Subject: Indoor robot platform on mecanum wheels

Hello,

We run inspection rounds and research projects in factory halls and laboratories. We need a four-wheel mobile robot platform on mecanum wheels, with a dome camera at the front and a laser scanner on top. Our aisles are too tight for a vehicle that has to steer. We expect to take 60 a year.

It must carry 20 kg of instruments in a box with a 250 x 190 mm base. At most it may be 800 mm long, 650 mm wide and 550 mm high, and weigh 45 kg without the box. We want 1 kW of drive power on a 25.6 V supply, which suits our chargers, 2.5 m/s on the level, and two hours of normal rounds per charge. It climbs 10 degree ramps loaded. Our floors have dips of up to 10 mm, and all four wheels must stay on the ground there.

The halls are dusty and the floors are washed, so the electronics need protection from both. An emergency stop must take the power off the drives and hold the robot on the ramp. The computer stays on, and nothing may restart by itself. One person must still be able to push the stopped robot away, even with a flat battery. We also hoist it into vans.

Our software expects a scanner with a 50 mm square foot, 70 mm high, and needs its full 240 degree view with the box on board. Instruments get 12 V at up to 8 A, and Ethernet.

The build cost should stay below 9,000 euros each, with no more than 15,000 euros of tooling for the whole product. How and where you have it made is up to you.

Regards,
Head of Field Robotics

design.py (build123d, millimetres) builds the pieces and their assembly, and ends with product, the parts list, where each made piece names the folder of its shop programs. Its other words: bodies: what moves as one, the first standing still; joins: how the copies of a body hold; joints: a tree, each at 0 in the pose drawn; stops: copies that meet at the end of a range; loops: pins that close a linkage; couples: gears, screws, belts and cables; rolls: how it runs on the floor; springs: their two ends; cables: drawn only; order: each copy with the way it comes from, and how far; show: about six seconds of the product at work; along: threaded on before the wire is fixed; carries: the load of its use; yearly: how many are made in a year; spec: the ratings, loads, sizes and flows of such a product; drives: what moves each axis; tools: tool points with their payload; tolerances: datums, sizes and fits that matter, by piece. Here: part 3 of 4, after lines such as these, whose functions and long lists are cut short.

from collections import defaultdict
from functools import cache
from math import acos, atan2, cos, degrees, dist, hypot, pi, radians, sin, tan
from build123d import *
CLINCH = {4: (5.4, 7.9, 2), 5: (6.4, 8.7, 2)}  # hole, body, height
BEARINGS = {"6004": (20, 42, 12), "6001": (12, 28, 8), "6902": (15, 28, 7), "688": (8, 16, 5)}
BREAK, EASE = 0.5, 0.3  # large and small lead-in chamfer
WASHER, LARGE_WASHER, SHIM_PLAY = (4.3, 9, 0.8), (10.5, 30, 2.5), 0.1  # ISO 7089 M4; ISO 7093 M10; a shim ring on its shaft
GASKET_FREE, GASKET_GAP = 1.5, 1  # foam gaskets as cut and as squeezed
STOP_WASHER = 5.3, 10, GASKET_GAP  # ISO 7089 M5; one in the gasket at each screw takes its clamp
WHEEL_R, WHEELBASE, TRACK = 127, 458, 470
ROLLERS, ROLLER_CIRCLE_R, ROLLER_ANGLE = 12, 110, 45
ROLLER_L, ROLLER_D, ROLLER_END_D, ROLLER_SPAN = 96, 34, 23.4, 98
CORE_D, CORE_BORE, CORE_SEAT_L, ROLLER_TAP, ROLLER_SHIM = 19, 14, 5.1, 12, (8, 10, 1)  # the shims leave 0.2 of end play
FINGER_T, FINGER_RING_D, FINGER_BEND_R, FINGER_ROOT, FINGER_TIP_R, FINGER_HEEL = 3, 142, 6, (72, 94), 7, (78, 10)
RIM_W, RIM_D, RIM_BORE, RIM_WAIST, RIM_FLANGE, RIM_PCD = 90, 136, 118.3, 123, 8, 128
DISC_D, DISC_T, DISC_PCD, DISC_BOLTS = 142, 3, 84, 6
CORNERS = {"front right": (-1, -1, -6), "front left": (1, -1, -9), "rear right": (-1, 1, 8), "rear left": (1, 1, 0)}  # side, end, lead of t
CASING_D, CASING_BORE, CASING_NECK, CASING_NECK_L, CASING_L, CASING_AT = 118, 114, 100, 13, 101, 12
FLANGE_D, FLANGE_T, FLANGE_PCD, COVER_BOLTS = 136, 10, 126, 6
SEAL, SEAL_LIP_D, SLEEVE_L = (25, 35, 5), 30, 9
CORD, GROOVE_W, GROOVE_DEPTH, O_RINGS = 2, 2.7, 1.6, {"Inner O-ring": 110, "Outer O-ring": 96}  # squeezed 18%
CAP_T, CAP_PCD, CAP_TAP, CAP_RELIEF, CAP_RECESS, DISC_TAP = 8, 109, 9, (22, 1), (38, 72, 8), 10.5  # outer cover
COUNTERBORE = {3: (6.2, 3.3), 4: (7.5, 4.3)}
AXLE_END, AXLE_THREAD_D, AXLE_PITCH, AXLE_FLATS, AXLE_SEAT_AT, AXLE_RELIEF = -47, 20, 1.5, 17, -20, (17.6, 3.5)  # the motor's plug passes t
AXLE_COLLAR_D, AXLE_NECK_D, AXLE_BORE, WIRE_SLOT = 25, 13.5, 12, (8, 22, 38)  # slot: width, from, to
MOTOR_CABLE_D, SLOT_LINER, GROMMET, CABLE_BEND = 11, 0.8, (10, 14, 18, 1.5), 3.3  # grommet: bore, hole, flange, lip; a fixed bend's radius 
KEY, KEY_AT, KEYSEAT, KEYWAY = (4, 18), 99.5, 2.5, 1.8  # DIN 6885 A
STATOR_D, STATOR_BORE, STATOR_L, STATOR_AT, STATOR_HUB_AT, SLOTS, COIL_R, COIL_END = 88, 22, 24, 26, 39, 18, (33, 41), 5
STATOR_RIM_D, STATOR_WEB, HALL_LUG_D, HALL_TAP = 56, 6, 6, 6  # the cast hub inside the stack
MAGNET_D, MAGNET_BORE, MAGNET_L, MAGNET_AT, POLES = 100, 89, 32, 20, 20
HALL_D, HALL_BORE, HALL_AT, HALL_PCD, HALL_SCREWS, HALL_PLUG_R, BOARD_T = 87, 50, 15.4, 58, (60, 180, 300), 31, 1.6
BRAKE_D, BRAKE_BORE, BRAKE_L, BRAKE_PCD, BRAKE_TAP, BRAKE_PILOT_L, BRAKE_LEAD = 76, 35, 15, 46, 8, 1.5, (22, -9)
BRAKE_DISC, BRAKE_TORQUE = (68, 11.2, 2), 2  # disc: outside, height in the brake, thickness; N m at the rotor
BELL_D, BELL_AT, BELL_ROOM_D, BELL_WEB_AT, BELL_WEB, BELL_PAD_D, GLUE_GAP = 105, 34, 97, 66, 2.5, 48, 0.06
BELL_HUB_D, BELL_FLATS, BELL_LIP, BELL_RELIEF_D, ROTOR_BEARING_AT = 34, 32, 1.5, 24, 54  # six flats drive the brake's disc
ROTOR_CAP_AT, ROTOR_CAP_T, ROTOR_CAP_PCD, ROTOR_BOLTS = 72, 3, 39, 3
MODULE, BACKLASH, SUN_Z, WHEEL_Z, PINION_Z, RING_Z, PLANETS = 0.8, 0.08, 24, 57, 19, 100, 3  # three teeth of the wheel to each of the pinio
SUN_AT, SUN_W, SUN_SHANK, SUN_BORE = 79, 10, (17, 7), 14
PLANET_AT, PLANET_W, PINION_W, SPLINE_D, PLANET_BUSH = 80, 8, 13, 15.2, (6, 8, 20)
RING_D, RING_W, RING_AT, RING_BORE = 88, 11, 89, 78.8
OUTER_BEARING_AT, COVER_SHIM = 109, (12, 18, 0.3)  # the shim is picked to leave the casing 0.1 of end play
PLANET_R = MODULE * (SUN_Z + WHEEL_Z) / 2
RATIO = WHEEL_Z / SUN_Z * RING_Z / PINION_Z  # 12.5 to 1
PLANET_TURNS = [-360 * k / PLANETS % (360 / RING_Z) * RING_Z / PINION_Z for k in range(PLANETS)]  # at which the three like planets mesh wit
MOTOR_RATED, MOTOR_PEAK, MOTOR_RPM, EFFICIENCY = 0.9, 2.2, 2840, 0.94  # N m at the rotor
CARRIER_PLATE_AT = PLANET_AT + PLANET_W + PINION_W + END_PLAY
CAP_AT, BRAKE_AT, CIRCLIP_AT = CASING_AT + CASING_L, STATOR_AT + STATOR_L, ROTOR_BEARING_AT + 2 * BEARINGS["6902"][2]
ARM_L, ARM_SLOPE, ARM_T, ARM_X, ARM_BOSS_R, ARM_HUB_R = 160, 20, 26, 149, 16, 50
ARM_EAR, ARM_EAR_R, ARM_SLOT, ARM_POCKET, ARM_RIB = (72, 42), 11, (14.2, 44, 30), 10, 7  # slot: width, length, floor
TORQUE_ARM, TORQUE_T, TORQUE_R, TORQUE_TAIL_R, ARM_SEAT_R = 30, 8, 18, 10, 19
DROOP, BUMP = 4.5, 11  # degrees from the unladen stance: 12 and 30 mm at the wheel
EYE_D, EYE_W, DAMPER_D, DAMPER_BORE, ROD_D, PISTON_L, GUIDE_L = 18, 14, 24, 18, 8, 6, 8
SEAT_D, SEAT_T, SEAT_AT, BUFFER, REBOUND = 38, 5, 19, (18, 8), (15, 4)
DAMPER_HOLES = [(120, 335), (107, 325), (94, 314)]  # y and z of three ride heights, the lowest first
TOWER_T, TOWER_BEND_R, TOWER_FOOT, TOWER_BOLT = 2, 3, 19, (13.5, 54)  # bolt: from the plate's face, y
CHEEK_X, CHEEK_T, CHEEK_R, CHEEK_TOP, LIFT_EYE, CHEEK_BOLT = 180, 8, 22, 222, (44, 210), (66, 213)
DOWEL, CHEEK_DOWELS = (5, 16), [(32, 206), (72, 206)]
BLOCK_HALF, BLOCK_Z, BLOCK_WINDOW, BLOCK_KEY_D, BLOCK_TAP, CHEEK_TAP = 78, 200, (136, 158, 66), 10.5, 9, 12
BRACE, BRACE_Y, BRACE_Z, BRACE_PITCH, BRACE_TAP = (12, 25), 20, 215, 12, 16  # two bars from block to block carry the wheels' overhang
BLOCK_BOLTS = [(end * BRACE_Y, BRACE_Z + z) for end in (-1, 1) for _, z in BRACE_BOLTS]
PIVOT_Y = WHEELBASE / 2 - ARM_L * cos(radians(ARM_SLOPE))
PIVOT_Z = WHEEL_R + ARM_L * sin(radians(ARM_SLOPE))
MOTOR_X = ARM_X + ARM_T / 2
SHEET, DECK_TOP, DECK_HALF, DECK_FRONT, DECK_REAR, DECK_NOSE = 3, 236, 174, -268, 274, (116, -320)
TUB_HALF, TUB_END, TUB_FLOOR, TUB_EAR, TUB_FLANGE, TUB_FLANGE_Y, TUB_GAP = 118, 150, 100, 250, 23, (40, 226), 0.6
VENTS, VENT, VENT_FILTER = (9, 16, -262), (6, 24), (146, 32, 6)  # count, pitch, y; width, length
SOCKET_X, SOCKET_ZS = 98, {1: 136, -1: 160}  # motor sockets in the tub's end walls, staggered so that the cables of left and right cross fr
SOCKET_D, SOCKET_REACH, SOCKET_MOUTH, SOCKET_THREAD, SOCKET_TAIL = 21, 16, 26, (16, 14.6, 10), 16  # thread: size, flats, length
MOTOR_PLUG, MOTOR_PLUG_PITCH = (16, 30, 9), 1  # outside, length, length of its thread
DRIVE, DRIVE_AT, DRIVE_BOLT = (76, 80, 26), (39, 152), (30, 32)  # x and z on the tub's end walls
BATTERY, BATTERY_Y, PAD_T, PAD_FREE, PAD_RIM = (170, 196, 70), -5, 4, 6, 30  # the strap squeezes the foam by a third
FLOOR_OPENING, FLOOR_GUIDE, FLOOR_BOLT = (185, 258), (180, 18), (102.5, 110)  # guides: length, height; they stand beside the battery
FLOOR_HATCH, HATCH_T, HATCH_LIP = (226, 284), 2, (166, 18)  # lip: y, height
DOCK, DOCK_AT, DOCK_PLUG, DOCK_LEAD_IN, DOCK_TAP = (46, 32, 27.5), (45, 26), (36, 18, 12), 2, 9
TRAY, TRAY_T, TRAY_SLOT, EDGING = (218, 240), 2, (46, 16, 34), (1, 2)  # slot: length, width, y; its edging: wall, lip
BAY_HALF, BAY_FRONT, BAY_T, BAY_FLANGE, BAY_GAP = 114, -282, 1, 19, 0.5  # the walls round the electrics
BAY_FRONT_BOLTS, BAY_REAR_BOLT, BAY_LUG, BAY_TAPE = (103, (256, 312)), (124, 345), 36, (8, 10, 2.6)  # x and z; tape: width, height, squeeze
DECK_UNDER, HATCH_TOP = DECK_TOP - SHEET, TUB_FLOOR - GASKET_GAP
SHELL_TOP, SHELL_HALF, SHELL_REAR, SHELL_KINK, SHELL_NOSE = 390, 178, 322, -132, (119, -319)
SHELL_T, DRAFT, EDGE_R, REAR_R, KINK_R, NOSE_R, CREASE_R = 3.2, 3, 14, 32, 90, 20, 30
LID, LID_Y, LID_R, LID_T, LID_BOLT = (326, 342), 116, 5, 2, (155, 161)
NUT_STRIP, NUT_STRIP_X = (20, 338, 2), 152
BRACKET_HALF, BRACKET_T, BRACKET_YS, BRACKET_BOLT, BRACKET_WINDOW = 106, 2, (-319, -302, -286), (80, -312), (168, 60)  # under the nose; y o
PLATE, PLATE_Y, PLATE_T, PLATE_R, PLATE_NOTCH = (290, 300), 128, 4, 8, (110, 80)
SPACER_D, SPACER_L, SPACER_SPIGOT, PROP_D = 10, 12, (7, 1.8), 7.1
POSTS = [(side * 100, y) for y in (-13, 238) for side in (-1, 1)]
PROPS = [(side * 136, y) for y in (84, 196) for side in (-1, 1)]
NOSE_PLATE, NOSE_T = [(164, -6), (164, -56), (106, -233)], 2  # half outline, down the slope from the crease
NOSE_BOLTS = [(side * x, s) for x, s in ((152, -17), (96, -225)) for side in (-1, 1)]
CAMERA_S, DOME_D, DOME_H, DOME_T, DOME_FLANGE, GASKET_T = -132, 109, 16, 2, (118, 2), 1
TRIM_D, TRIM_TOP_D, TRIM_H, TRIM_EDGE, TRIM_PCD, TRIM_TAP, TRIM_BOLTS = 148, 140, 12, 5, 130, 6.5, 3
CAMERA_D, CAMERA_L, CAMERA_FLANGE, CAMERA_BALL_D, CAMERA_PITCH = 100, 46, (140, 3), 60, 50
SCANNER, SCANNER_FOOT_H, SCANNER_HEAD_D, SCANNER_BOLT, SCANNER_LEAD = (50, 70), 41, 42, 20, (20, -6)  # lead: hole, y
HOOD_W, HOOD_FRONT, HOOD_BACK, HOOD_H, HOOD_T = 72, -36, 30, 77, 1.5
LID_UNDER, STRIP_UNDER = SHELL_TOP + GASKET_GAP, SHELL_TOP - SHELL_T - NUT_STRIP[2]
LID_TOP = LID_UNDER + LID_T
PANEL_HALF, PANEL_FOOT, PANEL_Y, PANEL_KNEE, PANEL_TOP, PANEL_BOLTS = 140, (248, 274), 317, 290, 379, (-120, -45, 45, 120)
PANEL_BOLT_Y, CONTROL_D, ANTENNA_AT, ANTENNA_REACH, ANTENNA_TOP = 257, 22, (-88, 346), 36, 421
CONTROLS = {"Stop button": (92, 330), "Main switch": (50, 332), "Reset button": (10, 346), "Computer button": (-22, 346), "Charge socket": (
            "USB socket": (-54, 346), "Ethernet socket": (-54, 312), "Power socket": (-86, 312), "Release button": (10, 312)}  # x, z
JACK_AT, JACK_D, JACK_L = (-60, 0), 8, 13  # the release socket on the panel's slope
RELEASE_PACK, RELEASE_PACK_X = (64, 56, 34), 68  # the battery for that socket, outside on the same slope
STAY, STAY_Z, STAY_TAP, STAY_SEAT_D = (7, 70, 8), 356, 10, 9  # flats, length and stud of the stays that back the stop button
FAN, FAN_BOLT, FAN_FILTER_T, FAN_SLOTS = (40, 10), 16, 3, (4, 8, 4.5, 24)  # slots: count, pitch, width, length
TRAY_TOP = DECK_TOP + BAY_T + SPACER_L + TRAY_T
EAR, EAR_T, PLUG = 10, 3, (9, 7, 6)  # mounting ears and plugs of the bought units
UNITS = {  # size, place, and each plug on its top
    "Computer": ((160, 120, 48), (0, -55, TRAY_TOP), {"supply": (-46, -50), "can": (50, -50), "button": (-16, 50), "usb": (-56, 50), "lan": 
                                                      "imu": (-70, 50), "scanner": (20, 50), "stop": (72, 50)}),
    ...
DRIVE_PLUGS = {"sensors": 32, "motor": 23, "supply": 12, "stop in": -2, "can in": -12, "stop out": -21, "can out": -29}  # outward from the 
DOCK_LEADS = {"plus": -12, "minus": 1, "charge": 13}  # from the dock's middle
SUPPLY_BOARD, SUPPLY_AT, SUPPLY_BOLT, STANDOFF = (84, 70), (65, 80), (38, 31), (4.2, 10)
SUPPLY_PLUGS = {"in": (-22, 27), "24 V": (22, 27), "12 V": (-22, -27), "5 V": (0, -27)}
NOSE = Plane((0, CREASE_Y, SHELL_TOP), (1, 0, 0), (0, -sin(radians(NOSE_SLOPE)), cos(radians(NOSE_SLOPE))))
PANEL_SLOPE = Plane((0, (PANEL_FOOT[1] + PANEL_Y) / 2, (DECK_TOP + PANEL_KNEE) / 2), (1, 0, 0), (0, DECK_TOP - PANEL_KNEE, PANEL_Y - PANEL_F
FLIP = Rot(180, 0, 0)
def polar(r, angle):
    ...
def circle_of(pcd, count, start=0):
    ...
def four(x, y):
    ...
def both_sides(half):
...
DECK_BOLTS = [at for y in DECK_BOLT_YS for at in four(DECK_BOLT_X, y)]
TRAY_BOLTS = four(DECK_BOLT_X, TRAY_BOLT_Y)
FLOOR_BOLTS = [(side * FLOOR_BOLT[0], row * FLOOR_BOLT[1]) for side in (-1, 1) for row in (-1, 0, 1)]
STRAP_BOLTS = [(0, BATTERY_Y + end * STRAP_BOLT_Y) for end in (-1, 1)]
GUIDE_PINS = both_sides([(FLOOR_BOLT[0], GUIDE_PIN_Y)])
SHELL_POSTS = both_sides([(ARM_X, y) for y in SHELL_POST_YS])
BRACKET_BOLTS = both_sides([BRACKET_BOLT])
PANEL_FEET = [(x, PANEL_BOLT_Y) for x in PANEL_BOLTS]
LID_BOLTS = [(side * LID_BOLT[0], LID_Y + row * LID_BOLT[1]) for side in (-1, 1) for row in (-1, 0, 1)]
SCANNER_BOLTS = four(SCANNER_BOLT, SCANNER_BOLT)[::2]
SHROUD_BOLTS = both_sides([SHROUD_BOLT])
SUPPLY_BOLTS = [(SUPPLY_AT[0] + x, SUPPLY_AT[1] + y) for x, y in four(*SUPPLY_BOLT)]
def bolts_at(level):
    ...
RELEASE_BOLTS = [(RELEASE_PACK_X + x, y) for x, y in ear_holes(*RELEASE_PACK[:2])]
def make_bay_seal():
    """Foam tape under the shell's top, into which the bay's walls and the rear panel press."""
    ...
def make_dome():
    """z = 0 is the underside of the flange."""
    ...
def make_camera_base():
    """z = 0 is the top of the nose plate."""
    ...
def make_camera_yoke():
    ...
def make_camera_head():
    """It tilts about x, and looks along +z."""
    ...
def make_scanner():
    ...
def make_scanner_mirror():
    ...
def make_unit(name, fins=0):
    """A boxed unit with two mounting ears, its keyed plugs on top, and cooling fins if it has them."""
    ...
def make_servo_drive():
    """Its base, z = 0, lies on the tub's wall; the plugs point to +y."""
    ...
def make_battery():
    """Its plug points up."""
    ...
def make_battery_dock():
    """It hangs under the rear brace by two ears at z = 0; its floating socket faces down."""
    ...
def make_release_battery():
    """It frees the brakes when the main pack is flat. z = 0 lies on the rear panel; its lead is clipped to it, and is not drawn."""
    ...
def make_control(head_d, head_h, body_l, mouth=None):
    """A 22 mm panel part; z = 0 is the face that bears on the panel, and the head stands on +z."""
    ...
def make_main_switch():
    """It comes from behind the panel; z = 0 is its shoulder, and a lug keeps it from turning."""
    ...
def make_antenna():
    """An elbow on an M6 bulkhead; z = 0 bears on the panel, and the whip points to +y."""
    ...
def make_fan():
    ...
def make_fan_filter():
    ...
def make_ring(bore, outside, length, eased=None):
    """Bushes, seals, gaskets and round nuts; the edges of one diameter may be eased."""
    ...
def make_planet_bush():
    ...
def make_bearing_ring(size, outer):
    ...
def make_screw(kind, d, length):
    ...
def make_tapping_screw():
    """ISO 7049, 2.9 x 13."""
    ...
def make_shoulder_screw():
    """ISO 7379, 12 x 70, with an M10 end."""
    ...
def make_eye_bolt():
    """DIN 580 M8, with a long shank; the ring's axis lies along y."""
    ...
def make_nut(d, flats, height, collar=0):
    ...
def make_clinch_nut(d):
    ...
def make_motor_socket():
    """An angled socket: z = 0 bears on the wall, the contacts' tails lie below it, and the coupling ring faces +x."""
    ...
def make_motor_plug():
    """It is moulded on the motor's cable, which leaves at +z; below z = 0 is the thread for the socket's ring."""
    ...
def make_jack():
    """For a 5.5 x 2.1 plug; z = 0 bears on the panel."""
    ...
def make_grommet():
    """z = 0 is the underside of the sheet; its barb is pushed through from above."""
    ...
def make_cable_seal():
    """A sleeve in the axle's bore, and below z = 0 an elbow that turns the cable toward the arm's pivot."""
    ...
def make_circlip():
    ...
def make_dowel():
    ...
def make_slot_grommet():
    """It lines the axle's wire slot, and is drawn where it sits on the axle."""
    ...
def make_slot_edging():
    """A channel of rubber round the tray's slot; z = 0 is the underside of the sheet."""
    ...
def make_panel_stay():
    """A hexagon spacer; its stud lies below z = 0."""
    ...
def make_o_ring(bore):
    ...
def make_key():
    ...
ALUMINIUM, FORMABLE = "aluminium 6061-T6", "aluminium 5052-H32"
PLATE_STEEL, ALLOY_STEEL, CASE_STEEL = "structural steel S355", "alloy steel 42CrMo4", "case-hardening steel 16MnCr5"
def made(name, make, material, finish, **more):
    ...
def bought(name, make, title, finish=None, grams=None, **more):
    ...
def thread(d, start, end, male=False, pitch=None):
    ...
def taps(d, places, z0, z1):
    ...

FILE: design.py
made("Inner bush", make_inner_bush, "phosphor bronze", "bronze")
made("Pivot boss", make_pivot_boss, ALLOY_STEEL, "blackened steel")
made("Torque plate", make_torque_plate, PLATE_STEEL, "zinc steel")
made("Spring", make_spring, "spring steel", "zinc steel")
made("Axle", make_axle, ALLOY_STEEL, "blackened steel")
made("Axle sleeve", make_axle_sleeve, "stainless steel 303", "stainless steel")
made("Inner cover", make_inner_cover, ALUMINIUM, "aluminium")
made("Casing", make_casing, ALUMINIUM, "aluminium")
made("Outer cover", make_outer_cover, ALUMINIUM, "aluminium")
made("Rotor bell", make_rotor_bell, ALUMINIUM, "aluminium")
made("Rotor cap", make_rotor_cap, ALUMINIUM, "aluminium")
made("Sun gear", make_sun_gear, CASE_STEEL, "steel")
made("Planet wheel", make_planet_wheel, "acetal (POM)", "white plastic")
made("Planet pinion", make_planet_pinion, CASE_STEEL, "steel")
made("Planet pin", make_planet_pin, CASE_STEEL, "steel")
made("Carrier", make_carrier, "steel C45", "steel")
made("Ring gear", make_ring_gear, ALLOY_STEEL, "steel")
made("Hall board", make_hall_board, "FR4", "green plastic")
made("Rim", make_rim, ALUMINIUM, "aluminium")
made("Hub disc", make_hub_disc, FORMABLE, "aluminium")
made("Finger plate right", make_finger_plate_right, PLATE_STEEL, "blackened steel")
made("Finger plate left", make_finger_plate_left, PLATE_STEEL, "blackened steel")
made("Roller tread", make_roller_tread, "rubber NR", "#8f8d88 rubber")
made("Roller core", make_roller_core, ALUMINIUM, "aluminium")
made("Roller axle", make_roller_axle, "stainless steel 303", "stainless steel")

for size, use in (("6004", "Main"), ("6001", "Cover"), ("6902", "Rotor"), ("688", "Roller")):
    bought(f"{use} bearing inner", lambda size=size: make_bearing_ring(size, False), f"BEARING {size}")
    bought(f"{use} bearing outer", lambda size=size: make_bearing_ring(size, True), f"BEARING {size}")
bought("Roller shim", lambda: make_ring(ROLLER_SHIM[0] + SHIM_PLAY, *ROLLER_SHIM[1:]), "shim ring 8 x 10 x 1", "steel", 0.2, material="steel")
bought("Cover shim", lambda: make_ring(COVER_SHIM[0] + SHIM_PLAY, *COVER_SHIM[1:]), "shim ring DIN 988 12 x 18 x 0.3", "steel", 0.3, material="steel")
MOTOR = f"frameless outer-rotor brushless motor 24 V 250 W, {MOTOR_RATED} N m at {MOTOR_RPM} rpm, {MOTOR_PEAK} N m peak, thermistor in the winding"
bought("Stator", make_stator, MOTOR, "copper", 640, threads=taps(3, HALL_BOLTS, HALL_AT + BOARD_T - STATOR_AT, HALL_AT + BOARD_T - STATOR_AT + HALL_TAP))
bought("Magnet ring", make_magnet_ring, MOTOR, "nickel steel", 370, material="steel")
BRAKE = f"spring-applied hollow-shaft brake 24 V 6 W, {BRAKE_TORQUE} N m, 300 J a stop, with varistor"
bought("Brake body", make_brake_body, BRAKE, "blackened steel", 260, material="steel", threads=taps(3, BRAKE_BOLTS, 0, BRAKE_TAP))
bought("Brake disc", make_brake_disc, BRAKE, "steel", 25, material="steel")
bought("Circlip", make_circlip, "circlip DIN 471 15 x 1", "blackened steel", 0.7, material="spring steel", flexible=True)
bought("Planet bush", make_planet_bush, "sintered bronze bush 6 x 8 x 20", "bronze", 3, material="sintered bronze")
bought("Key", make_key, "parallel key DIN 6885 A 4 x 4 x 18", "steel", 2, material="steel")
bought("Shaft seal", lambda: make_ring(*SEAL, SEAL[1]), "radial shaft seal 25 x 35 x 5 NBR", "black rubber", 4, material="rubber NBR")
bought("Cable seal", make_cable_seal, f"silicone elbow bend relief for {MOTOR_CABLE_D} mm cable in a {AXLE_BORE} mm bore", "black rubber", 3, material="silicone")
for name, bore in O_RINGS.items():
    bought(name, lambda bore=bore: make_o_ring(bore), f"ORING {bore}x{CORD}")
DAMPER = "coil-over oil damper, 151 mm between 8 mm eyes"
bought("Damper body", make_damper_body, DAMPER, "black paint", 90, material="aluminium",
       threads=[thread(DAMPER_D, (0, 0, SEAT_AT - 4), (0, 0, SEAT_AT + 25), True, 1.5)])
bought("Damper rod", make_damper_rod, DAMPER, "chrome", 60, material="steel")
bought("Damper buffer", lambda: make_ring(ROD_D, *BUFFER), DAMPER, "black rubber", 2, material="rubber NR")
bought("Rebound buffer", lambda: make_ring(ROD_D, *REBOUND), DAMPER, "black rubber", 1, material="rubber NBR")
bought("Preload ring", lambda: make_ring(DAMPER_D, SEAT_D, SEAT_T), "damper preload ring M24 x 1.5", "aluminium", 9, material="aluminium",
       threads=[thread(DAMPER_D, (0, 0, 0), (0, 0, SEAT_T), pitch=1.5)])
bought("Pivot screw", make_shoulder_screw, "shoulder screw ISO 7379 12 x 70, M10", "blackened steel", 88, material="steel",
       threads=[thread(10, (0, 0, TUB_HALF - CHEEK_X - CHEEK_T), (0, 0, TUB_HALF - CHEEK_X - CHEEK_T - 16), True)])
bought("Pivot washer", lambda: make_ring(*LARGE_WASHER), "large washer ISO 7093 M10, 300 HV", "zinc steel", 12, material="steel")
bought("Dowel", make_dowel, f"ISO2338 {DOWEL[0]}x{DOWEL[1]}")
bought("Lifting eye", make_eye_bolt, "eye bolt DIN 580 M8 x 25", "stainless steel", 55, material="stainless steel", threads=[thread(8, (0, 0, 0), (0, 0, -25), True)])
CAMERA = "pan-tilt network camera 12 V 6 W with geared stepper motors"
bought("Camera base", make_camera_base, CAMERA, "white plastic", 220, material="ABS")
bought("Camera yoke", make_camera_yoke, CAMERA, "black plastic", 90, material="ABS")
bought("Camera head", make_camera_head, CAMERA, "black plastic", 110, material="ABS")
bought("Dome", make_dome, "smoked polycarbonate camera dome, 109 mm", "#1c1d20 clear", 58, material="PC")
bought("Dome gasket", lambda: make_ring(DOME_D - 2 * DOME_T, DOME_FLANGE[0], GASKET_T), "flat gasket 105 x 118 x 1 EPDM", "black rubber", 3, material="rubber EPDM")
LIDAR = "laser scanner 5 V 2.5 W, 240 degrees, USB, with mirror motor"
bought("Scanner", make_scanner, LIDAR, "black plastic", 145, material="PC", threads=taps(3, SCANNER_BOLTS, 0, 6))
bought("Scanner mirror", make_scanner_mirror, LIDAR, "chrome", 15, material="aluminium")
bought("Antenna", make_antenna, "2.4 GHz whip antenna with bulkhead elbow", "black plastic", 18, threads=[thread(6, (0, 0, 0), (0, 0, -11), True)])
bought("Battery", make_battery, "LiFePO4 battery pack, 8 cells, 25.6 V 15 Ah, 75 A, 150 A peak, with protection board and thermistor", "blue plastic", 5000)
bought("Battery dock", make_battery_dock, "blind-mate battery socket 48 V 150 A, three poles, floating", "black plastic", 70)
bought("Release battery", make_release_battery, "LiFePO4 battery pack, 8 cells, 25.6 V 0.6 Ah, IP65, with protection board and 200 mm lead to a 5.5 x 2.1 plug", "yellow plastic", 230)
bought("Servo drive", make_servo_drive, "brushless servo drive 24 V, 15 A, 30 A peak, CANopen, with safe torque off, brake contact and thermistor input", "dark grey paint", 150, material="aluminium", threads=taps(4, four(*DRIVE_BOLT), 0, 9))
for name, title, finish, grams, fins in (
        ("Computer", "fanless embedded computer 12 V 30 W with CAN", "black paint", 900, 15), ("Router", "wireless router 12 V 5 W", "white plastic", 130, 0),
        ("Inertial unit", "inertial measurement unit 5 V 0.3 W, USB", "orange paint", 20, 0), ("Converter 12 V", "DC-DC converter 24 V to 12 V 8 A", "aluminium", 120, 0),
        ("Converter 24 V", "buck-boost DC-DC converter 18-32 V to 24 V 2.5 A, regulated to 2%", "aluminium", 90, 0),
        ("User converter", "DC-DC converter 24 V to 12 V 10 A, current limited and short-circuit proof", "aluminium", 160, 0),
        ("Converter 5 V", "DC-DC converter 24 V to 5 V 3 A", "aluminium", 60, 0), ("Contactor", "DC contactor 150 A with precharge and mirror contact, coil 24 V 4 W with suppressor", "black plastic", 190, 0),
        ("Fuse block", "split-bus fuse block 150 A with negative bus, five 30 A blade fuses, one of 10 A and one of 7.5 A", "black plastic", 110, 0),
        ("Main fuse", "fuse holder with 125 A bolt-down fuse", "black plastic", 40, 0), ("Charge fuse", "fuse holder with 10 A fuse and blocking diode", "black plastic", 15, 0),
        ("Safety relay", "two-channel emergency stop relay 24 V 2 W, contacts 6 A, with monitored reset and feedback loop", "yellow plastic", 140, 0),
        ("Shunt regulator", "braking chopper 30 V with resistor 1 ohm, 900 W for 1 s, 40 W steady, with thermal cut-out", "aluminium", 170, 0)):
    bought(name, lambda name=name, fins=fins: make_unit(name, fins), title, finish, grams)
CONTROL_BODY = {}
for name, title, finish, grams, (head_d, head_h, body, mouth) in (
        ("Stop button", "latching emergency stop button 22 mm, two normally closed contacts, 24 V 6 A", "red plastic", 45, (40, 26, 40, None)),
        ("Reset button", "push button 22 mm 24 V 1 A", "blue plastic", 20, (17, 8, 28, None)),
        ("Release button", "push button 22 mm with changeover contact, 24 V 3 A", "yellow plastic", 20, (17, 8, 28, None)),
        ("Computer button", "push button 22 mm 24 V 1 A", "green plastic", 20, (17, 8, 28, None)), ("Charge socket", "charging socket 22 mm 30 V 10 A", "black plastic", 22, (0, 0, 28, (12, 12))),
        ("USB socket", "USB panel socket 22 mm", "black plastic", 14, (0, 0, 28, (13, 6))), ("Ethernet socket", "RJ45 panel socket 22 mm", "black plastic", 16, (0, 0, 28, (12, 10))),
        ("Power socket", "user power socket 22 mm 12 V 10 A", "black plastic", 18, (0, 0, 28, (10, 10)))):
    CONTROL_BODY[name] = body
    bought(name, lambda sizes=(head_d, head_h, body, mouth): make_control(*sizes), title, finish, grams, threads=[thread(CONTROL_D, (0, 0, 0), (0, 0, -12), True, 1.5)])
bought("Main switch", make_main_switch, "battery isolator switch 22 mm 48 V 150 A", "red plastic", 110, threads=[thread(CONTROL_D, (0, 0, 0), (0, 0, 12), True, 1.5)])
bought("Panel nut", lambda: make_nut(CONTROL_D, 26, 4), "panel nut M22 x 1.5", "black plastic", 2, threads=[thread(CONTROL_D, (0, 0, 0), (0, 0, 4), pitch=1.5)])
bought("Fan", make_fan, "fan 40 x 10, 24 V 1.2 W", "black plastic", 15)
bought("Fan filter", make_fan_filter, "filter mat in a frame, 40 x 40 x 3, IP54", "black plastic", 3)
bought("Bay seal", make_bay_seal, "self-adhesive closed-cell foam tape 8 x 10", "black foam", 18, material="foam")
bought("Release socket", make_jack, "JACK 5.5x2.1", "black plastic")
bought("Release socket nut", lambda: make_nut(JACK_D, 13, 4), "ISO4035 M8x1")
CONNECTOR = "12-pole hub motor connector, 3 x 30 A and 9 x 2 A, keyed, IP67"

bought("Motor socket", make_motor_socket, f"angled panel socket M16 of a {CONNECTOR}", "black plastic", 24, material="PA6",
       threads=[thread(SOCKET_THREAD[0], (0, 0, 0), (0, 0, -SOCKET_THREAD[2]), True, 1.5),
                thread(MOTOR_PLUG[0], (SOCKET_MOUTH, 0, SOCKET_REACH), (SOCKET_MOUTH - MOTOR_PLUG[2] - 1, 0, SOCKET_REACH), pitch=MOTOR_PLUG_PITCH)])
bought("Motor plug", make_motor_plug, f"moulded cable plug of a {CONNECTOR}", "black plastic", 14, material="PA6",
       threads=[thread(MOTOR_PLUG[0], (0, 0, 0), (0, 0, -MOTOR_PLUG[2]), True, MOTOR_PLUG_PITCH)])
bought("Grommet", make_grommet, "cable grommet 10 x 14 for 2 mm sheet", "black rubber", 1, material="rubber EPDM")
bought("Slot grommet", make_slot_grommet, "oval cable grommet 8 x 16", "black rubber", 0.3, material="silicone")
bought("Slot edging", make_slot_edging, "grommet strip for 2 mm sheet", "black rubber", 3, material="rubber EPDM")
bought("Panel stay", make_panel_stay, "hexagon spacer M4 x 70, male and female", "zinc steel", 22, material="steel",
       threads=[thread(4, (0, 0, 0), (0, 0, -STAY[2]), True), thread(4, (0, 0, STAY[1]), (0, 0, STAY[1] - STAY_TAP))])
bought("Washer", lambda: make_ring(*WASHER), "ISO7089 M4")
bought("Stop washer", lambda: make_ring(*STOP_WASHER), "ISO7089 M5")
bought("Gland nut", lambda: make_nut(SOCKET_THREAD[0], 19, 4), "gland lock nut M16 x 1.5", "black plastic", 1, threads=[thread(SOCKET_THREAD[0], (0, 0, 0), (0, 0, 4), pitch=1.5)])
bought("Lock nut M10", lambda: make_nut(10, 16, 7.5, 1.5), "all-metal lock nut ISO 7042 M10", "zinc steel", 11, material="steel", threads=[thread(10, (0, 0, 0), (0, 0, 9))])
bought("Axle nut", lambda: make_nut(AXLE_THREAD_D, 30, 10), "ISO4035 M20x1.5")
bought("Antenna nut", lambda: make_nut(6, 10, 3), "ISO4035 M6")
bought("Standoff", lambda: make_ring(3, *STANDOFF), "STANDOFF M3x10")
bought("Plate standoff", lambda: make_ring(4, PROP_D, LID_T + SPACER_L), f"STANDOFF M4x{LID_T + SPACER_L}")
bought("Shroud screw", make_tapping_screw, "TAPPING 2.9x13")
for d, sizes in ((4, (7, 3.2, 1.8)), (8, (13, 6.8, 2.4))):
    bought(f"Lock nut M{d}", lambda d=d, sizes=sizes: make_nut(d, *sizes), f"ISO10511 M{d}")
for d in CLINCH:
    bought(f"Clinch nut M{d}", lambda d=d: make_clinch_nut(d), f"CLINCH M{d}")


def screw(kind, d, length):
    """The name of a stainless screw, which is entered in the list."""
    name, standard = f"{kind} screw M{d}x{length}", {"Cap": "ISO4762", "Button": "ISO7380", "Countersunk": "ISO10642"}[kind]
    bought(name, lambda: make_screw(standard, d, length), f"{standard} M{d}x{length}", "stainless steel")
    return name


# ---------------------------------------------------------------- places, joints and order of assembly
PLACES, BODIES = defaultdict(list), defaultdict(list, chassis=[])
JOINS, JOINTS, STOPS, LOOPS, COUPLES, SPRINGS, DRIVES, WHEELS, CABLES = ([] for _ in range(9))
X, Y, Z, BACK = (1, 0, 0), (0, 1, 0), (0, 0, 1), (0, 0, -1)


def lift(z):
    return Pos(0, 0, z)


def frame(origin, x_dir, z_dir):
    return Plane(origin, x_dir, z_dir).location


def spot(at, point=(0, 0, 0)):
    return [round(v, 3) for v in (at * Pos(*point)).position]


def way(at, direction=Z):
    return [round(v, 6) for v in (at * Pos(*direction)).position - at.position]


def each(at, points, turn=Location()):
    return [at * Pos(*p) * turn for p in points]


def copy(piece, at, body):
    PLACES[piece].append(at)
    BODIES[body].append(name := f"{piece}-{len(PLACES[piece])}")
    return name


class Group:
    """Steps of assembly. Each piece comes in along a direction of its own frame."""

    def __init__(self, name, body="chassis"):
        self.name, self.body, self.steps = name, body, []

    def step(self, names, direction, travel):
        self.steps.append({"put": names, "from": direction, "travel": travel} if self.steps else {"put": names})

    def fit(self, piece, at, travel=0, side=Z, body=None, join=None):
        places = at if isinstance(at, list) else [at]
        names = [copy(piece, place, body or self.body) for place in places]
        self.step(names, way(places[0], side), travel)
        JOINS.extend([name, *join] for name in names if join)
        return names if isinstance(at, list) else names[0]

    def by_way_of(self, *moves):
        """The last piece comes round corners; the moves lead from its place outward."""
        self.steps[-1] = {"put": self.steps[-1]["put"], "path": [list(move) for move in moves]}

    def bolt(self, kind, d, length, places):
        return self.fit(screw(kind, d, length), places, length + 2)

    def bearing(self, use, at, housing, shaft_body, travel, side):
        """It is pressed into the housing; the inner ring's name comes back."""
        inner, outer = copy(f"{use} bearing inner", at, shaft_body), copy(f"{use} bearing outer", at, self.body)
        self.step([outer, inner], way(at, side), travel)
        JOINS.append([outer, housing, "press"])
        return inner

    def take(self, group, direction=Z, travel=0):
        self.steps.append({"group": group.name, "steps": group.steps})
        self.steps.append({"put": [f"@{group.name}"], **({"from": list(direction), "travel": travel} if travel else {})})


def hinge(name, on, at, **more):
    JOINTS.append({"name": name, "type": "hinge", "on": on, "moves": name, "at": spot(at), "axis": way(at), **more})


def build_motor(name, motor, hub):
    """The motor and its axle's name. The fixed parts lie in the frame motor, the casing in the frame hub."""
    arm, wheel, rotor, out, back = f"{name} arm", f"{name} wheel", f"{name} rotor", way(motor), way(motor, BACK)
    hinge(wheel, arm, motor)
    hinge(rotor, arm, motor)
    unit = Group(f"{name} motor", arm)
    axle = unit.fit("Axle", motor)
    unit.fit("Slot grommet", motor, 12, X, join=(axle, "glue"))

    winding = Group(f"{name} stator set", arm)
    stator = winding.fit("Stator", motor * lift(STATOR_AT))
    winding.step([copy("Brake body", motor * lift(BRAKE_AT), arm), copy("Brake disc", motor * lift(BRAKE_AT + BRAKE_DISC[1]), rotor)], out, 10)
    winding.fit(screw("Button", 3, 12), each(motor * lift(BRAKE_AT - STATOR_WEB), BRAKE_BOLTS, FLIP), 40)
    winding.fit("Hall board", motor * lift(HALL_AT), 10, BACK)
    winding.bolt("Button", 3, 6, each(motor * lift(HALL_AT), HALL_BOLTS, FLIP))
    unit.take(winding, out, 110)

    bell_set = Group(f"{name} rotor set", rotor)
    bell = bell_set.fit("Rotor bell", motor * lift(BELL_AT))
    for k in range(2):
        bell_set.bearing("Rotor", motor * lift(ROTOR_BEARING_AT + k * BEARINGS["6902"][2]), bell, arm, 22, Z)
    magnets = bell_set.fit("Magnet ring", motor * lift(MAGNET_AT), 22, BACK, join=(bell, "glue"))
    # A guide sleeve as thick as the bearings' seat stands over the axle's tip meanwhile, so that the rotor is centred before its magnets reach the stator.
    # A jack screw lets it down against their pull; the brake is powered, so its disc floats onto the hub's nose, and the rotor is turned until the flats drop in
    unit.take(bell_set, out, 105)
    unit.fit("Circlip", motor * lift(CIRCLIP_AT), 52, join=(axle, "snap"))
    sun_set = Group(f"{name} sun set", rotor)
    sun_cap = sun_set.fit("Rotor cap", motor * lift(ROTOR_CAP_AT))
    sun = sun_set.fit("Sun gear", motor * lift(SUN_AT), 10, join=(sun_cap, "press"))
    unit.take(sun_set, out, 52)
    unit.fit(screw("Button", 3, 8), each(motor * lift(ROTOR_CAP_AT + ROTOR_CAP_T), circle_of(ROTOR_CAP_PCD, ROTOR_BOLTS)), 10, body=rotor)
    unit.fit("Key", motor * frame((BEARINGS["6001"][0] / 2 - KEYSEAT, 0, KEY_AT), Z, X), 55, join=(axle, "press"))  # tapped into its seat before the carrier goes on

    planet_set, planets = Group(f"{name} carrier set", arm), []
    carrier = planet_set.fit("Carrier", motor * lift(CARRIER_PLATE_AT))
    for k, turn in enumerate(PLANET_TURNS):
        planet, at = f"{name} planet {k + 1}", motor * Rot(0, 0, 360 * k / PLANETS) * Pos(PLANET_R, 0, 0) * Rot(0, 0, turn)
        hinge(planet, arm, at)
        pair = Group(f"{planet} set", planet)
        pinion = pair.fit("Planet pinion", at * lift(PLANET_AT + PLANET_W))
        pair.fit("Planet bush", at * lift(PLANET_AT + BREAK), 24, join=(pinion, "press"))
        planets.append((planet, pinion, pair.fit("Planet wheel", at * lift(PLANET_AT), 10, BACK, join=(pinion, "press"))))
        planet_set.take(pair, back, 15)
        planet_set.fit("Planet pin", at * lift(CARRIER_PLATE_AT), 32, BACK, join=(carrier, "press"))
    unit.take(planet_set, out, 42)
    unit.fit("Cover shim", motor * lift(OUTER_BEARING_AT - COVER_SHIM[2]), 10)

    lid, face = Group(f"{name} cover set", wheel), hub * lift(CASING_AT - FLANGE_T)
    cover = lid.fit("Inner cover", face)
    rings = [lid.bearing("Main", motor * lift(SLEEVE_L), cover, arm, 16, Z)]
    lid.fit("Shaft seal", face, 8, BACK, join=(cover, "press"))
    lid.fit("Inner O-ring", face * lift(INNER_GROOVE_AT), 12)
    unit.take(lid, back, 93)
    unit.fit("Casing", hub * lift(CASING_AT), 110, body=wheel)
    unit.fit(screw("Cap", 4, 12), each(face * lift(COUNTERBORE[4][1]), circle_of(FLANGE_PCD, COVER_BOLTS), FLIP), 22, body=wheel)
    unit.fit("Axle sleeve", motor, 80, BACK)

    ring_set = Group(f"{name} ring set", wheel)
    cap = ring_set.fit("Outer cover", hub * lift(CAP_AT))
    rings.append(ring_set.bearing("Cover", motor * lift(OUTER_BEARING_AT), cap, arm, 32, BACK))
    ring = ring_set.fit("Ring gear", motor * lift(RING_AT), 14, BACK, join=(cap, "press"))
    ring_set.fit("Outer O-ring", hub * lift(CAP_AT + OUTER_GROOVE_AT), 22, BACK)
    unit.take(ring_set, out, 32)
    unit.fit(screw("Cap", 3, 12), each(hub * lift(CAP_AT + CAP_T - COUNTERBORE[3][1]), circle_of(CAP_PCD, COVER_BOLTS)), 18, body=wheel)

    # Stator and carrier are pressed on; the casing's two bearings are push fits, which shoulders, sleeve and shim hold endwise
    JOINS.extend([part, axle, "press"] for part in (stator, carrier, *rings))
    COUPLES.extend({"follows": planet, "drive": wheel, "ratio": RING_Z / PINION_Z, "between": [pinion, ring]} for planet, pinion, _ in planets)
    COUPLES.append({"follows": rotor, "drive": planets[0][0], "ratio": -WHEEL_Z / SUN_Z, "between": [sun, planets[0][2]]})
    DRIVES.append({"joint": wheel, "by": [stator, magnets], "rated": round(MOTOR_RATED * RATIO * EFFICIENCY, 1), "peak": round(MOTOR_PEAK * RATIO * EFFICIENCY),
                   "speed": round(6 * MOTOR_RPM / RATIO), "brake": True})
    return unit, axle


def build_wheel(name, hub, hand):
    """hand is -1 on the front right and rear left corners, and 1 on the others."""
    wheel, middle, plate = f"{name} wheel", hub * lift(TRACK / 2 - MOTOR_X), "Finger plate left" if hand > 0 else "Finger plate right"
    unit, treads, face = Group(f"{name} wheel set", wheel), [], RIM_W / 2 + FINGER_T
    unit.fit("Rim", middle)
    unit.fit(plate, middle * lift(-face), 25, BACK)
    unit.bolt("Button", 4, 10, each(middle * lift(-face), circle_of(RIM_PCD, ROLLERS), FLIP))
    unit.fit(plate, middle * lift(face) * FLIP, 25, BACK)
    unit.fit("Hub disc", middle * lift(face), 10)
    unit.bolt("Button", 4, 12, each(middle * lift(face + DISC_T), circle_of(RIM_PCD, ROLLERS)))
    for k in range(ROLLERS):
        roller = f"{name} roller {k + 1}"
        at = middle * Rot(0, 0, 360 * k / ROLLERS) * Pos(ROLLER_CIRCLE_R, 0, 0) * Rot(-hand * ROLLER_ANGLE, 0, 0)
        hinge(roller, wheel, at)
        barrel = Group(f"{roller} set", roller)
        core = barrel.fit("Roller core", at)
        treads.append(barrel.fit("Roller tread", at, ROLLER_L + 2, join=(core, "overmould")))
        rings = [barrel.bearing("Roller", end * lift(ROLLER_L / 2 - CORE_SEAT_L), core, wheel, 8, Z) for end in (at, at * FLIP)]
        axle = barrel.fit("Roller axle", at, ROLLER_SPAN + 2, body=wheel)
        JOINS.extend([ring, axle, "press"] for ring in rings)  # a push fit
        for end in (at, at * FLIP):
            barrel.fit("Roller shim", end * lift(ROLLER_L / 2 - CORE_SEAT_L + BEARINGS["688"][2]), 3, body=wheel)
        unit.take(barrel, way(at, X), 45)
        for end in (at, at * FLIP):
            unit.bolt("Button", 5, 12, end * lift(ROLLER_SPAN / 2 + FINGER_T))
    WHEELS.append([wheel, *treads])
    return unit


def build_arm(name, swing, motor, hub):
    unit = Group(f"{name} arm set", f"{name} arm")
    hinge(unit.body, "chassis", swing, range=[-DROOP, BUMP])  # in the other two damper holes the range lies 3.5 and 7 degrees lower
    arm = unit.fit("Arm", swing)
    for face in (swing, swing * FLIP):
        unit.fit("Pivot bush" if way(face) == way(motor) else "Inner bush", face * lift(ARM_T / 2), 15, join=(arm, "press"))
    motor_set, axle = build_motor(name, motor, hub)
    unit.take(motor_set, way(motor), 70)
    face = motor * lift(-ARM_T - TORQUE_T)
    unit.fit("Torque plate", face, 28, BACK)
    unit.bolt("Cap", 6, 20, face * Pos(TORQUE_ARM, 0, 0) * FLIP)
    unit.fit("Axle nut", face * FLIP, 20)
    # It went on the cable before the cores were soldered. Slid home and bedded in silicone, it shuts the bore and takes the pull
    unit.fit("Cable seal", motor * lift(AXLE_END), 22, BACK, join=(axle, "glue"))
    return unit


def build_damper(name, side, end):
    """The damper, and the frames of its upper and lower eye."""
    top, foot = (Vector(side * ARM_X, end * y, z) for y, z in (DAMPER_HOLES[0], lower_eye(0)))
    upper, lower = frame(top, X, foot - top), frame(foot, X, top - foot)
    tube, rod, arm = f"{name} damper", f"{name} rod", f"{name} arm"
    hinge(tube, "chassis", frame(top, Y, X))
    JOINTS.append({"name": rod, "type": "slide", "on": tube, "moves": rod, "at": spot(lower), "axis": way(lower), "range": [round(damper_length() - damper_length(a), 2) for a in (-DROOP, BUMP)]})
    LOOPS.append({"between": [rod, arm], "at": spot(lower), "axis": X})
    unit = Group(f"{name} damper set", tube)
    body, piston, buffer = copy("Damper body", upper, tube), copy("Damper rod", lower, rod), copy("Damper buffer", lower * lift(SEAT_AT + SEAT_T), rod)
    rebound = copy("Rebound buffer", lower * lift(REBOUND_AT), rod)
    unit.step([body, piston, buffer, rebound], Z, 0)
    spring = unit.fit("Spring", upper * lift(SEAT_AT + SEAT_T), 135, BACK)
    unit.fit("Preload ring", upper * lift(SEAT_AT), 36, BACK)
    SPRINGS.append({"copy": spring, "from": [tube, spot(upper, (0, 0, SEAT_AT + SEAT_T))], "to": [rod, spot(lower, (0, 0, SEAT_AT + SEAT_T))]})
    STOPS.extend([{"joint": arm, "at": -DROOP, "between": [rebound, body]}, {"joint": arm, "at": BUMP, "between": [buffer, body]}])
    return unit, upper, lower


def socket_frame(side, end):
    """The motor socket on that side of an end wall; it faces the motor on the other side."""
    return frame((side * SOCKET_X, end * TUB_END, SOCKET_ZS[side]), (-side, 0, 0), (0, end, 0))


def build_chassis(robot):
    tub = robot.fit("Tub", lift(TUB_FLOOR))
    for side in (-1, 1):
        robot.fit("Clinch nut M4", each(lift(DECK_UNDER - SHEET), [at for at in DECK_BOLTS + TRAY_BOLTS if side * at[0] > 0], FLIP), join=(tub, "press"))
        robot.by_way_of((0, 0, -5), (-side * 25, 0, 0), (0, 0, 25))
        robot.fit("Clinch nut M5", each(lift(TUB_FLOOR + SHEET), [at for at in FLOOR_BOLTS if side * at[0] > 0]), join=(tub, "press"))
        robot.by_way_of((0, 0, FLOOR_GUIDE[1]), (-side * 25, 0, 0), (0, 0, 120))
    robot.fit("Stop washer", each(lift(HATCH_TOP), FLOOR_BOLTS), 10, BACK, join=(tub, "glue"))
    robot.fit("Hatch gasket", lift(TUB_FLOOR - GASKET_FREE), 10, BACK, join=(tub, "glue"))
    robot.fit("Brace", [Pos(0, end * BRACE_Y, BRACE_Z) for end in (-1, 1)], 35)
    for side in (-1, 1):
        block = robot.fit("Pivot block", frame((side * ARM_X, 0, DECK_UNDER), (side, 0, 0), Z), 10, X)
        robot.fit(screw("Cap", 6, 35), [frame((side * BLOCK_WINDOW[0], y, z), Y, (side, 0, 0)) for y, z in BLOCK_BOLTS], 82)
        robot.fit("Dowel", [frame((side * (CHEEK_X + CHEEK_T - DOWEL[1]), y, z), Y, (side, 0, 0)) for y, z in both_sides(CHEEK_DOWELS)], 10, join=(block, "press"))
    under = Pos(0, BRACE_Y, BRACE_Z - BRACE[1] / 2)
    robot.fit("Battery dock", under * Pos(DOCK_AT[0], 0, 0), 110, BACK)
    robot.bolt("Button", 4, 10, each(under * lift(-EAR_T), DOCK_BOLTS, FLIP))
    for side, end, _ in CORNERS.values():
        robot.fit("Pivot boss", frame((side * TUB_HALF, end * PIVOT_Y, PIVOT_Z), Y, (side, 0, 0)), 10)
        robot.fit("Motor socket", socket_frame(side, end), SOCKET_TAIL + 2)
        robot.fit("Gland nut", socket_frame(side, end) * lift(-SHEET) * FLIP)
        robot.by_way_of((0, -end * SOCKET_TAIL, 0), (-side * 30, 0, 0), (0, 0, 120))
        robot.fit("Servo drive", frame((side * DRIVE_AT[0], end * (TUB_END - SHEET), DRIVE_AT[1]), (end, 0, 0), (0, -end, 0)), 130, Y)
        robot.bolt("Button", 4, 10, each(frame((side * DRIVE_AT[0], end * TUB_END, DRIVE_AT[1]), X, (0, end, 0)), four(*DRIVE_BOLT)))


def build_battery(robot):
    """The pack is charged in place. To renew it, the robot is hoisted by its eyes off the set, which stands on a block; it is let down over the guide pins again."""
    pack, strap, top, under = Group("battery set"), Group("strap set"), lift(HATCH_TOP), lift(HATCH_TOP - HATCH_T)
    hatch = pack.fit("Battery hatch", top)
    pack.fit("Battery pad", Pos(0, BATTERY_Y, HATCH_TOP), 10, join=(hatch, "glue"))
    pack.fit("Battery", Pos(0, BATTERY_Y, HATCH_TOP + PAD_T), 10)
    hoop = strap.fit("Battery strap", Pos(0, BATTERY_Y, HATCH_TOP))
    strap.fit("Clinch nut M5", each(top * lift(SHEET), STRAP_BOLTS), 4, join=(hoop, "press"))
    pack.take(strap, Z, 90)
    pack.bolt("Button", 5, 10, each(under, STRAP_BOLTS, FLIP))
    pack.fit("Guide pin", each(top, GUIDE_PINS), 80)
    pack.bolt("Button", 5, 12, each(under, GUIDE_PINS, FLIP))
    robot.take(pack, BACK, 93)
    robot.bolt("Button", 5, 10, each(under, FLOOR_BOLTS, FLIP))


def build_deck(robot):
    deck = Group("deck set")
    plate = deck.fit("Deck", lift(DECK_UNDER))
    deck.fit("Clinch nut M4", each(lift(DECK_UNDER), PANEL_FEET + BRACKET_BOLTS + bolts_at(DECK_TOP), FLIP), 4, join=(plate, "press"))
    deck.fit("Vent filter", Pos(0, VENTS[2], DECK_TOP), 10, join=(plate, "glue"))
    deck.fit("Post", each(lift(DECK_TOP), POSTS), 10)
    deck.bolt("Button", 6, 16, each(lift(DECK_UNDER), POSTS, FLIP))
    deck.fit("Shell post", each(lift(DECK_TOP), SHELL_POSTS), 10)
    deck.bolt("Button", 5, 12, each(lift(DECK_UNDER), SHELL_POSTS, FLIP))
    robot.take(deck, Z, 40)


def build_bay(robot):
    """The walls that shut the electrics off from the wheels and dampers."""
    front, rear = frame((0, BAY_FRONT + BAY_T, DECK_TOP), X, (0, -1, 0)), frame((0, PANEL_Y - SHEET, 0), X, (0, -1, 0))
    bolts = both_sides([(BAY_FRONT_BOLTS[0], z - DECK_TOP) for z in BAY_FRONT_BOLTS[1]])
    for side, name in ((-1, "Bay wall right"), (1, "Bay wall left")):
        unit = Group(f"{name.lower()} set")
        wall = unit.fit(name, Location())
        unit.fit("Clinch nut M4", each(front * lift(-BAY_T), [at for at in bolts if side * at[0] > 0], FLIP), 4, join=(wall, "press"))
        unit.fit("Clinch nut M4", rear * Pos(side * BAY_REAR_BOLT[0], BAY_REAR_BOLT[1], BAY_T), 4, join=(wall, "press"))
        robot.take(unit, Z, 160)
    robot.bolt("Button", 4, 10, each(lift(DECK_TOP + BAY_T), DECK_BOLTS))
    robot.fit("Bay front", front, 40)
    robot.bolt("Button", 4, 10, each(front * lift(BAY_T), bolts))
    unit = Group("nose bracket set")
    bracket = unit.fit("Nose bracket", Location())
    unit.fit("Clinch nut M4", each(NOSE.location * lift(-SHELL_T - BRACKET_T), NOSE_BOLTS[2:], FLIP), 4, join=(bracket, "press"))
    robot.take(unit, (0, -1, 0), 40)
    robot.bolt("Button", 4, 10, each(lift(DECK_TOP + BRACKET_T), BRACKET_BOLTS))


def build_running_gear(robot):
    dampers, hubs = {}, {}
    for name, (side, end, lead) in CORNERS.items():
        out, (run, fall), (high, ahead) = (side, 0, 0), polar(1, ARM_SLOPE), polar(1, lead)
        pivot, centre = (end * PIVOT_Y, PIVOT_Z), (side * MOTOR_X, end * WHEELBASE / 2, WHEEL_R)
        motor, hubs[name] = frame(centre, (0, -end * run, fall), out), frame(centre, (0, -ahead, high), out)
        robot.take(build_arm(name, frame((side * ARM_X, *pivot), (0, end * run, -fall), (end, 0, 0)), motor, hubs[name]), out, 70)
        on_cheek = lambda y, z: frame((side * (CHEEK_X + CHEEK_T), end * y, z), Z, out)
        robot.fit("Pivot cheek", frame((side * (CHEEK_X + CHEEK_T / 2), *pivot), (0, end, 0), (end, 0, 0)) * lift(-CHEEK_T / 2), 10, (0, 0, side * end))
        robot.fit("Pivot screw", on_cheek(PIVOT_Y, PIVOT_Z), 90)
        for piece, wall in (("Pivot washer", SHEET), ("Lock nut M10", SHEET + LARGE_WASHER[2])):
            robot.fit(piece, frame((side * (TUB_HALF - wall), *pivot), Y, (-side, 0, 0)))
            robot.by_way_of((-side * 40, 0, 0), (0, 0, 70))
        robot.bolt("Button", 6, 16, on_cheek(*CHEEK_BOLT))
        robot.fit("Lifting eye", on_cheek(*LIFT_EYE), 28)
        dampers[name] = build_damper(name, side, end)
        plugged = socket_frame(-side, end) * frame((SOCKET_MOUTH, 0, SOCKET_REACH), Y, X)
        robot.fit("Motor plug", plugged, MOTOR_PLUG[2] + 2)
        wire_motor(name, motor, plugged)
    build_deck(robot)
    for name, (unit, _, lower) in dampers.items():
        side, arm = CORNERS[name][0], f"{name} arm"
        robot.take(unit, way(lower), 70)
        robot.fit("Lock nut M8", lower * frame((-side * ARM_T / 2, 0, 0), Y, (-side, 0, 0)), body=arm)
        robot.by_way_of((0, 0, -130))
        robot.fit(screw("Button", 8, 40), lower * frame((side * ARM_T / 2, 0, 0), Y, (side, 0, 0)), 42, body=arm)
    for side in (-1, 1):
        for facing in (-1, 1):
            foot = frame((side * ARM_X + facing * ARM_SLOT[0] / 2, 0, DECK_TOP), (facing, 0, 0), Z)
            robot.fit("Damper plate", foot, 160)
            robot.bolt("Button", 5, 12, each(foot, [(TOWER_BOLT[0] + TOWER_T, end * TOWER_BOLT[1], TOWER_T) for end in (-1, 1)]))
    for name, (_, upper, _) in dampers.items():
        side, face = CORNERS[name][0], ARM_SLOT[0] / 2 + TOWER_T
        robot.bolt("Button", 8, 30, upper * frame((side * face, 0, 0), Y, (side, 0, 0)))
        robot.fit("Lock nut M8", upper * frame((-side * face, 0, 0), Y, (-side, 0, 0)), 15)
    return hubs


def fit_units(group, level):
    for name, (_, place, _) in UNITS.items():
        if place[2] == level:
            group.fit(name, Pos(place), 10)
    group.bolt("Button", 4, 10, each(lift(level + EAR_T), bolts_at(level)))


def on_panel(x, z, depth=0):
    """A frame on the rear panel that points outward, or inward from the given depth."""
    return frame((x, PANEL_Y - depth, z), X, (0, -1 if depth else 1, 0))


def build_electrics(robot):
    fit_units(robot, DECK_TOP)
    panel = Group("panel set")
    wall = panel.fit("Rear panel", lift(DECK_TOP))
    slope, outside = PANEL_SLOPE.location * lift(SHEET), PANEL_SLOPE.location * FLIP
    panel.fit("Clinch nut M4", each(slope, RELEASE_BOLTS), 4, join=(wall, "press"))
    panel.fit("Release battery", outside * Pos(RELEASE_PACK_X, 0, 0), 10)
    panel.bolt("Button", 4, 10, each(outside * lift(EAR_T), RELEASE_BOLTS))
    panel.fit("Fan filter", slope, 12)
    panel.fit("Fan", slope * lift(FAN_FILTER_T), 12)
    panel.bolt("Cap", 3, 16, each(slope * lift(FAN_FILTER_T + FAN[1]), four(FAN_BOLT, FAN_BOLT)))
    for name, body in CONTROL_BODY.items():
        panel.fit(name, on_panel(*CONTROLS[name]), body + 2)
        panel.fit("Panel nut", on_panel(*CONTROLS[name], SHEET), body)
    jack = PANEL_SLOPE.location * Pos(*JACK_AT)
    panel.fit("Release socket", jack * FLIP, JACK_L + 2)
    panel.fit("Release socket nut", jack * lift(SHEET), JACK_L)
    panel.fit("Main switch", on_panel(*CONTROLS["Main switch"]) * lift(-SHEET), 30, BACK)
    panel.fit("Panel nut", on_panel(*CONTROLS["Main switch"]), 30)
    panel.fit("Antenna", frame((ANTENNA_AT[0], PANEL_Y, ANTENNA_AT[1]), (-1, 0, 0), Y), 14)
    panel.fit("Antenna nut", on_panel(*ANTENNA_AT, SHEET), 10)
    stays = [(x, STAY_Z) for x, _ in POSTS[2:]]
    robot.fit("Panel stay", [on_panel(*at) * lift(-SHEET - STAY[1]) for at in stays], 12)
    robot.take(panel, Y, 70)
    robot.bolt("Button", 4, 10, each(lift(DECK_TOP + SHEET), PANEL_FEET))
    robot.bolt("Button", 4, 10, [on_panel(*at) for at in stays + both_sides([BAY_REAR_BOLT])])

    tray, under = Group("tray set"), TRAY_TOP - TRAY_T
    plate = tray.fit("Tray", lift(under))
    tray.fit("Standoff", each(lift(under), SUPPLY_BOLTS), 12, BACK, join=(plate, "press"))
    tray.fit("Clinch nut M4", each(lift(under), bolts_at(TRAY_TOP), FLIP), 4, join=(plate, "press"))
    tray.fit("Slot edging", Pos(DOCK_AT[0], TRAY_SLOT[2], under), 6)
    fit_units(tray, TRAY_TOP)
    robot.fit("Spacer", each(lift(DECK_TOP + BAY_T), TRAY_BOLTS), 10)
    robot.take(tray, Z, 150)
    robot.bolt("Button", 4, 25, each(lift(TRAY_TOP), TRAY_BOLTS))
    robot.fit("Supply board", Pos(*SUPPLY_AT, under + STANDOFF[1]), 140)
    robot.bolt("Button", 3, 6, each(lift(under + STANDOFF[1] + BOARD_T), SUPPLY_BOLTS))


CAMERA_AT = NOSE.location * Pos(0, CAMERA_S, NOSE_T)
SCANNER_Z = LID_TOP + SHEET + HOOD_T

def build_top(robot):
    nose, tilt = Group("nose set"), CAMERA_AT * lift(DOME_H)
    nose.fit("Nose plate", NOSE.location)
    parts = copy("Camera base", CAMERA_AT, "chassis"), copy("Camera yoke", CAMERA_AT, "camera pan"), copy("Camera head", tilt * Rot(CAMERA_PITCH, 0, 0), "camera tilt")
    nose.step(list(parts), way(CAMERA_AT, BACK), 60)
    nose.fit("Dome gasket", CAMERA_AT, 60)
    nose.fit("Dome", CAMERA_AT * lift(GASKET_T - 0.2), 60)
    nose.fit("Trim ring", CAMERA_AT, 75)
    nose.bolt("Cap", 4, 10, each(CAMERA_AT * lift(-NOSE_T - CAMERA_FLANGE[1]), circle_of(TRIM_PCD, TRIM_BOLTS, 90), FLIP))
    hinge("camera pan", "chassis", CAMERA_AT, range=[-170, 170])
    hinge("camera tilt", "camera pan", tilt * frame((0, 0, 0), Y, X), range=[-CAMERA_PITCH, 90 - CAMERA_PITCH])
    DRIVES.append({"joint": "camera pan", "by": parts[:2], "rated": 0.2, "peak": 0.3, "speed": 100})
    DRIVES.append({"joint": "camera tilt", "by": parts[1:], "rated": 0.1, "peak": 0.15, "speed": 100})

    eye, mirror_at = Group("scanner set"), lift(SCANNER_Z + SCANNER_FOOT_H)
    eye.fit("Scanner hood", lift(LID_TOP + SHEET))
    parts = copy("Scanner", lift(SCANNER_Z), "chassis"), copy("Scanner mirror", mirror_at, "scanner mirror")
    eye.step(list(parts), (0, -1, 0), 70)
    hinge("scanner mirror", "chassis", mirror_at)
    DRIVES.append({"joint": "scanner mirror", "by": parts, "rated": 0.005, "peak": 0.01, "speed": 3600})
    top = Group("shell set")
    shell = top.fit("Shell", Location())
    top.fit("Bay seal", Location(), 170, BACK, join=(shell, "glue"))
    for side, hand in ((-1, "right"), (1, "left")):
        strip = Group(f"{hand} nut strip set")
        bar = strip.fit("Nut strip", frame((side * NUT_STRIP_X, LID_Y, STRIP_UNDER + NUT_STRIP[2] * (side < 0)), (side, 0, 0), (0, 0, side)))
        strip.fit("Clinch nut M4", each(lift(STRIP_UNDER), [at for at in LID_BOLTS if side * at[0] > 0], FLIP), 4, join=(bar, "press"))
        top.take(strip, BACK, 170)
        JOINS.append([bar, shell, "glue"])
    top.take(nose, Z, 100)
    top.bolt("Button", 4, 14, each(NOSE.location * lift(NOSE_T), NOSE_BOLTS[:2]))
    top.fit("Washer", each(NOSE.location * lift(-SHELL_T), NOSE_BOLTS[:2], FLIP), 11)
    top.fit("Lock nut M4", each(NOSE.location * lift(-SHELL_T - WASHER[2]), NOSE_BOLTS[:2], FLIP), 10)
    robot.take(top, Z, 210)
    robot.bolt("Button", 4, 10, each(lift(SHELL_TOP - SHELL_T), SHELL_POSTS))
    robot.bolt("Button", 4, 14, each(NOSE.location * lift(NOSE_T), NOSE_BOLTS[2:]))

    # The camera is plugged in through the open hatch. Lid, scanner and payload plate come off as one, after ten screws from above
    lid = Group("lid set")
    plate = lid.fit("Lid", lift(LID_UNDER))
    lid.fit("Plate standoff", each(lift(LID_UNDER), PROPS), 16, BACK, join=(plate, "press"))
    lid.fit("Stop washer", each(lift(SHELL_TOP), LID_BOLTS), 10, BACK, join=(plate, "glue"))
    lid.fit("Lid gasket", lift(LID_UNDER - GASKET_FREE), 10, BACK, join=(plate, "glue"))
    lid.fit("Grommet", Pos(0, SCANNER_LEAD[1], LID_UNDER), 8)
    lid.fit("Scanner base", lift(LID_TOP), 10)
    lid.fit("Scanner shroud", lift(LID_TOP + SHEET), 10)
    lid.fit("Shroud screw", each(lift(LID_UNDER), SHROUD_BOLTS, FLIP), 15)
    lid.take(eye, Z, 25)
    lid.bolt("Button", 3, 12, each(lift(LID_UNDER), SCANNER_BOLTS, FLIP))
    lid.fit("Spacer", each(lift(LID_TOP), POSTS), 10)
    lid.fit("Payload plate", lift(LID_TOP + SPACER_L), 80)
    lid.bolt("Countersunk", 4, 12, each(lift(LID_TOP + SPACER_L + PLATE_T), PROPS))
    robot.take(lid, Z, 20)
    robot.bolt("Button", 4, 12, each(lift(LID_TOP), LID_BOLTS))
    robot.bolt("Countersunk", 4, 25, each(lift(LID_TOP + SPACER_L + PLATE_T), POSTS))


# ---------------------------------------------------------------- cables
def bends(d, points, body="chassis"):
    """The places and directions along straight runs that are bent at each corner."""
    points, radius = [Vector(p) for p in points], CABLE_BEND * d
    runs = [(b - a).normalized() for a, b in zip(points, points[1:])]
    through = [(points[0], runs[0])]
    for corner, a, b in zip(points[1:], runs, runs[1:]):
        half = radians(a.get_angle(b)) / 2
        crown = corner + (b - a).normalized() * radius * (1 / cos(half) - 1)
        through += [(corner - a * radius * tan(half), a), (crown, (a + b).normalized()), (corner + b * radius * tan(half), b)]
    return [[body, [round(v, 2) for v in at], [round(v, 4) for v in to]] for at, to in (*through, (points[-1], runs[-1]))]


def lead(d, *points, finish="black rubber", body="chassis"):
    CABLES.append({"d": d, "finish": finish, "through": bends(d, points, body)})


def plug(unit, name):
    """The top of a plug."""
    if unit in UNITS:
        (_, _, height), (x, y, z), plugs = UNITS[unit]
        return x + plugs[name][0], y + plugs[name][1], z + height + PLUG[2]
    if unit in CORNERS:
        side, end, _ = CORNERS[unit]
        return side * (DRIVE_AT[0] + DRIVE_PLUGS[name]), end * (TUB_END - SHEET - DRIVE[2] / 2), DRIVE_AT[1] + DRIVE[1] / 2 + PLUG[2]
    if unit == "Battery dock":
        return DOCK_AT[0] + DOCK_LEADS[name], TRAY_SLOT[2], BRACE_Z - BRACE[1] / 2
    return SUPPLY_AT[0] + SUPPLY_PLUGS[name][0], SUPPLY_AT[1] + SUPPLY_PLUGS[name][1], TRAY_TOP - TRAY_T + STANDOFF[1] + BOARD_T + PLUG[2]


def at_level(point, z):
    return (*tuple(point)[:2], z)


def arch(d, start, end, level, *via, finish="black rubber"):
    """Up from one plug to a level, across, and down or up to the other."""
    lead(d, start, *(at_level(p, level) for p in (start, *via, end)), end, finish=finish)


def to_panel(d, start, end, *via, finish="black rubber"):
    """Up from a plug, and level to a point behind the rear panel or to the control of that name."""
    x, y, z = (CONTROLS[end][0], PANEL_Y - CONTROL_BODY[end], CONTROLS[end][1]) if end in CONTROLS else end
    lead(d, start, *(at_level(p, z) for p in (start, *via)), (x, y, z), finish=finish)
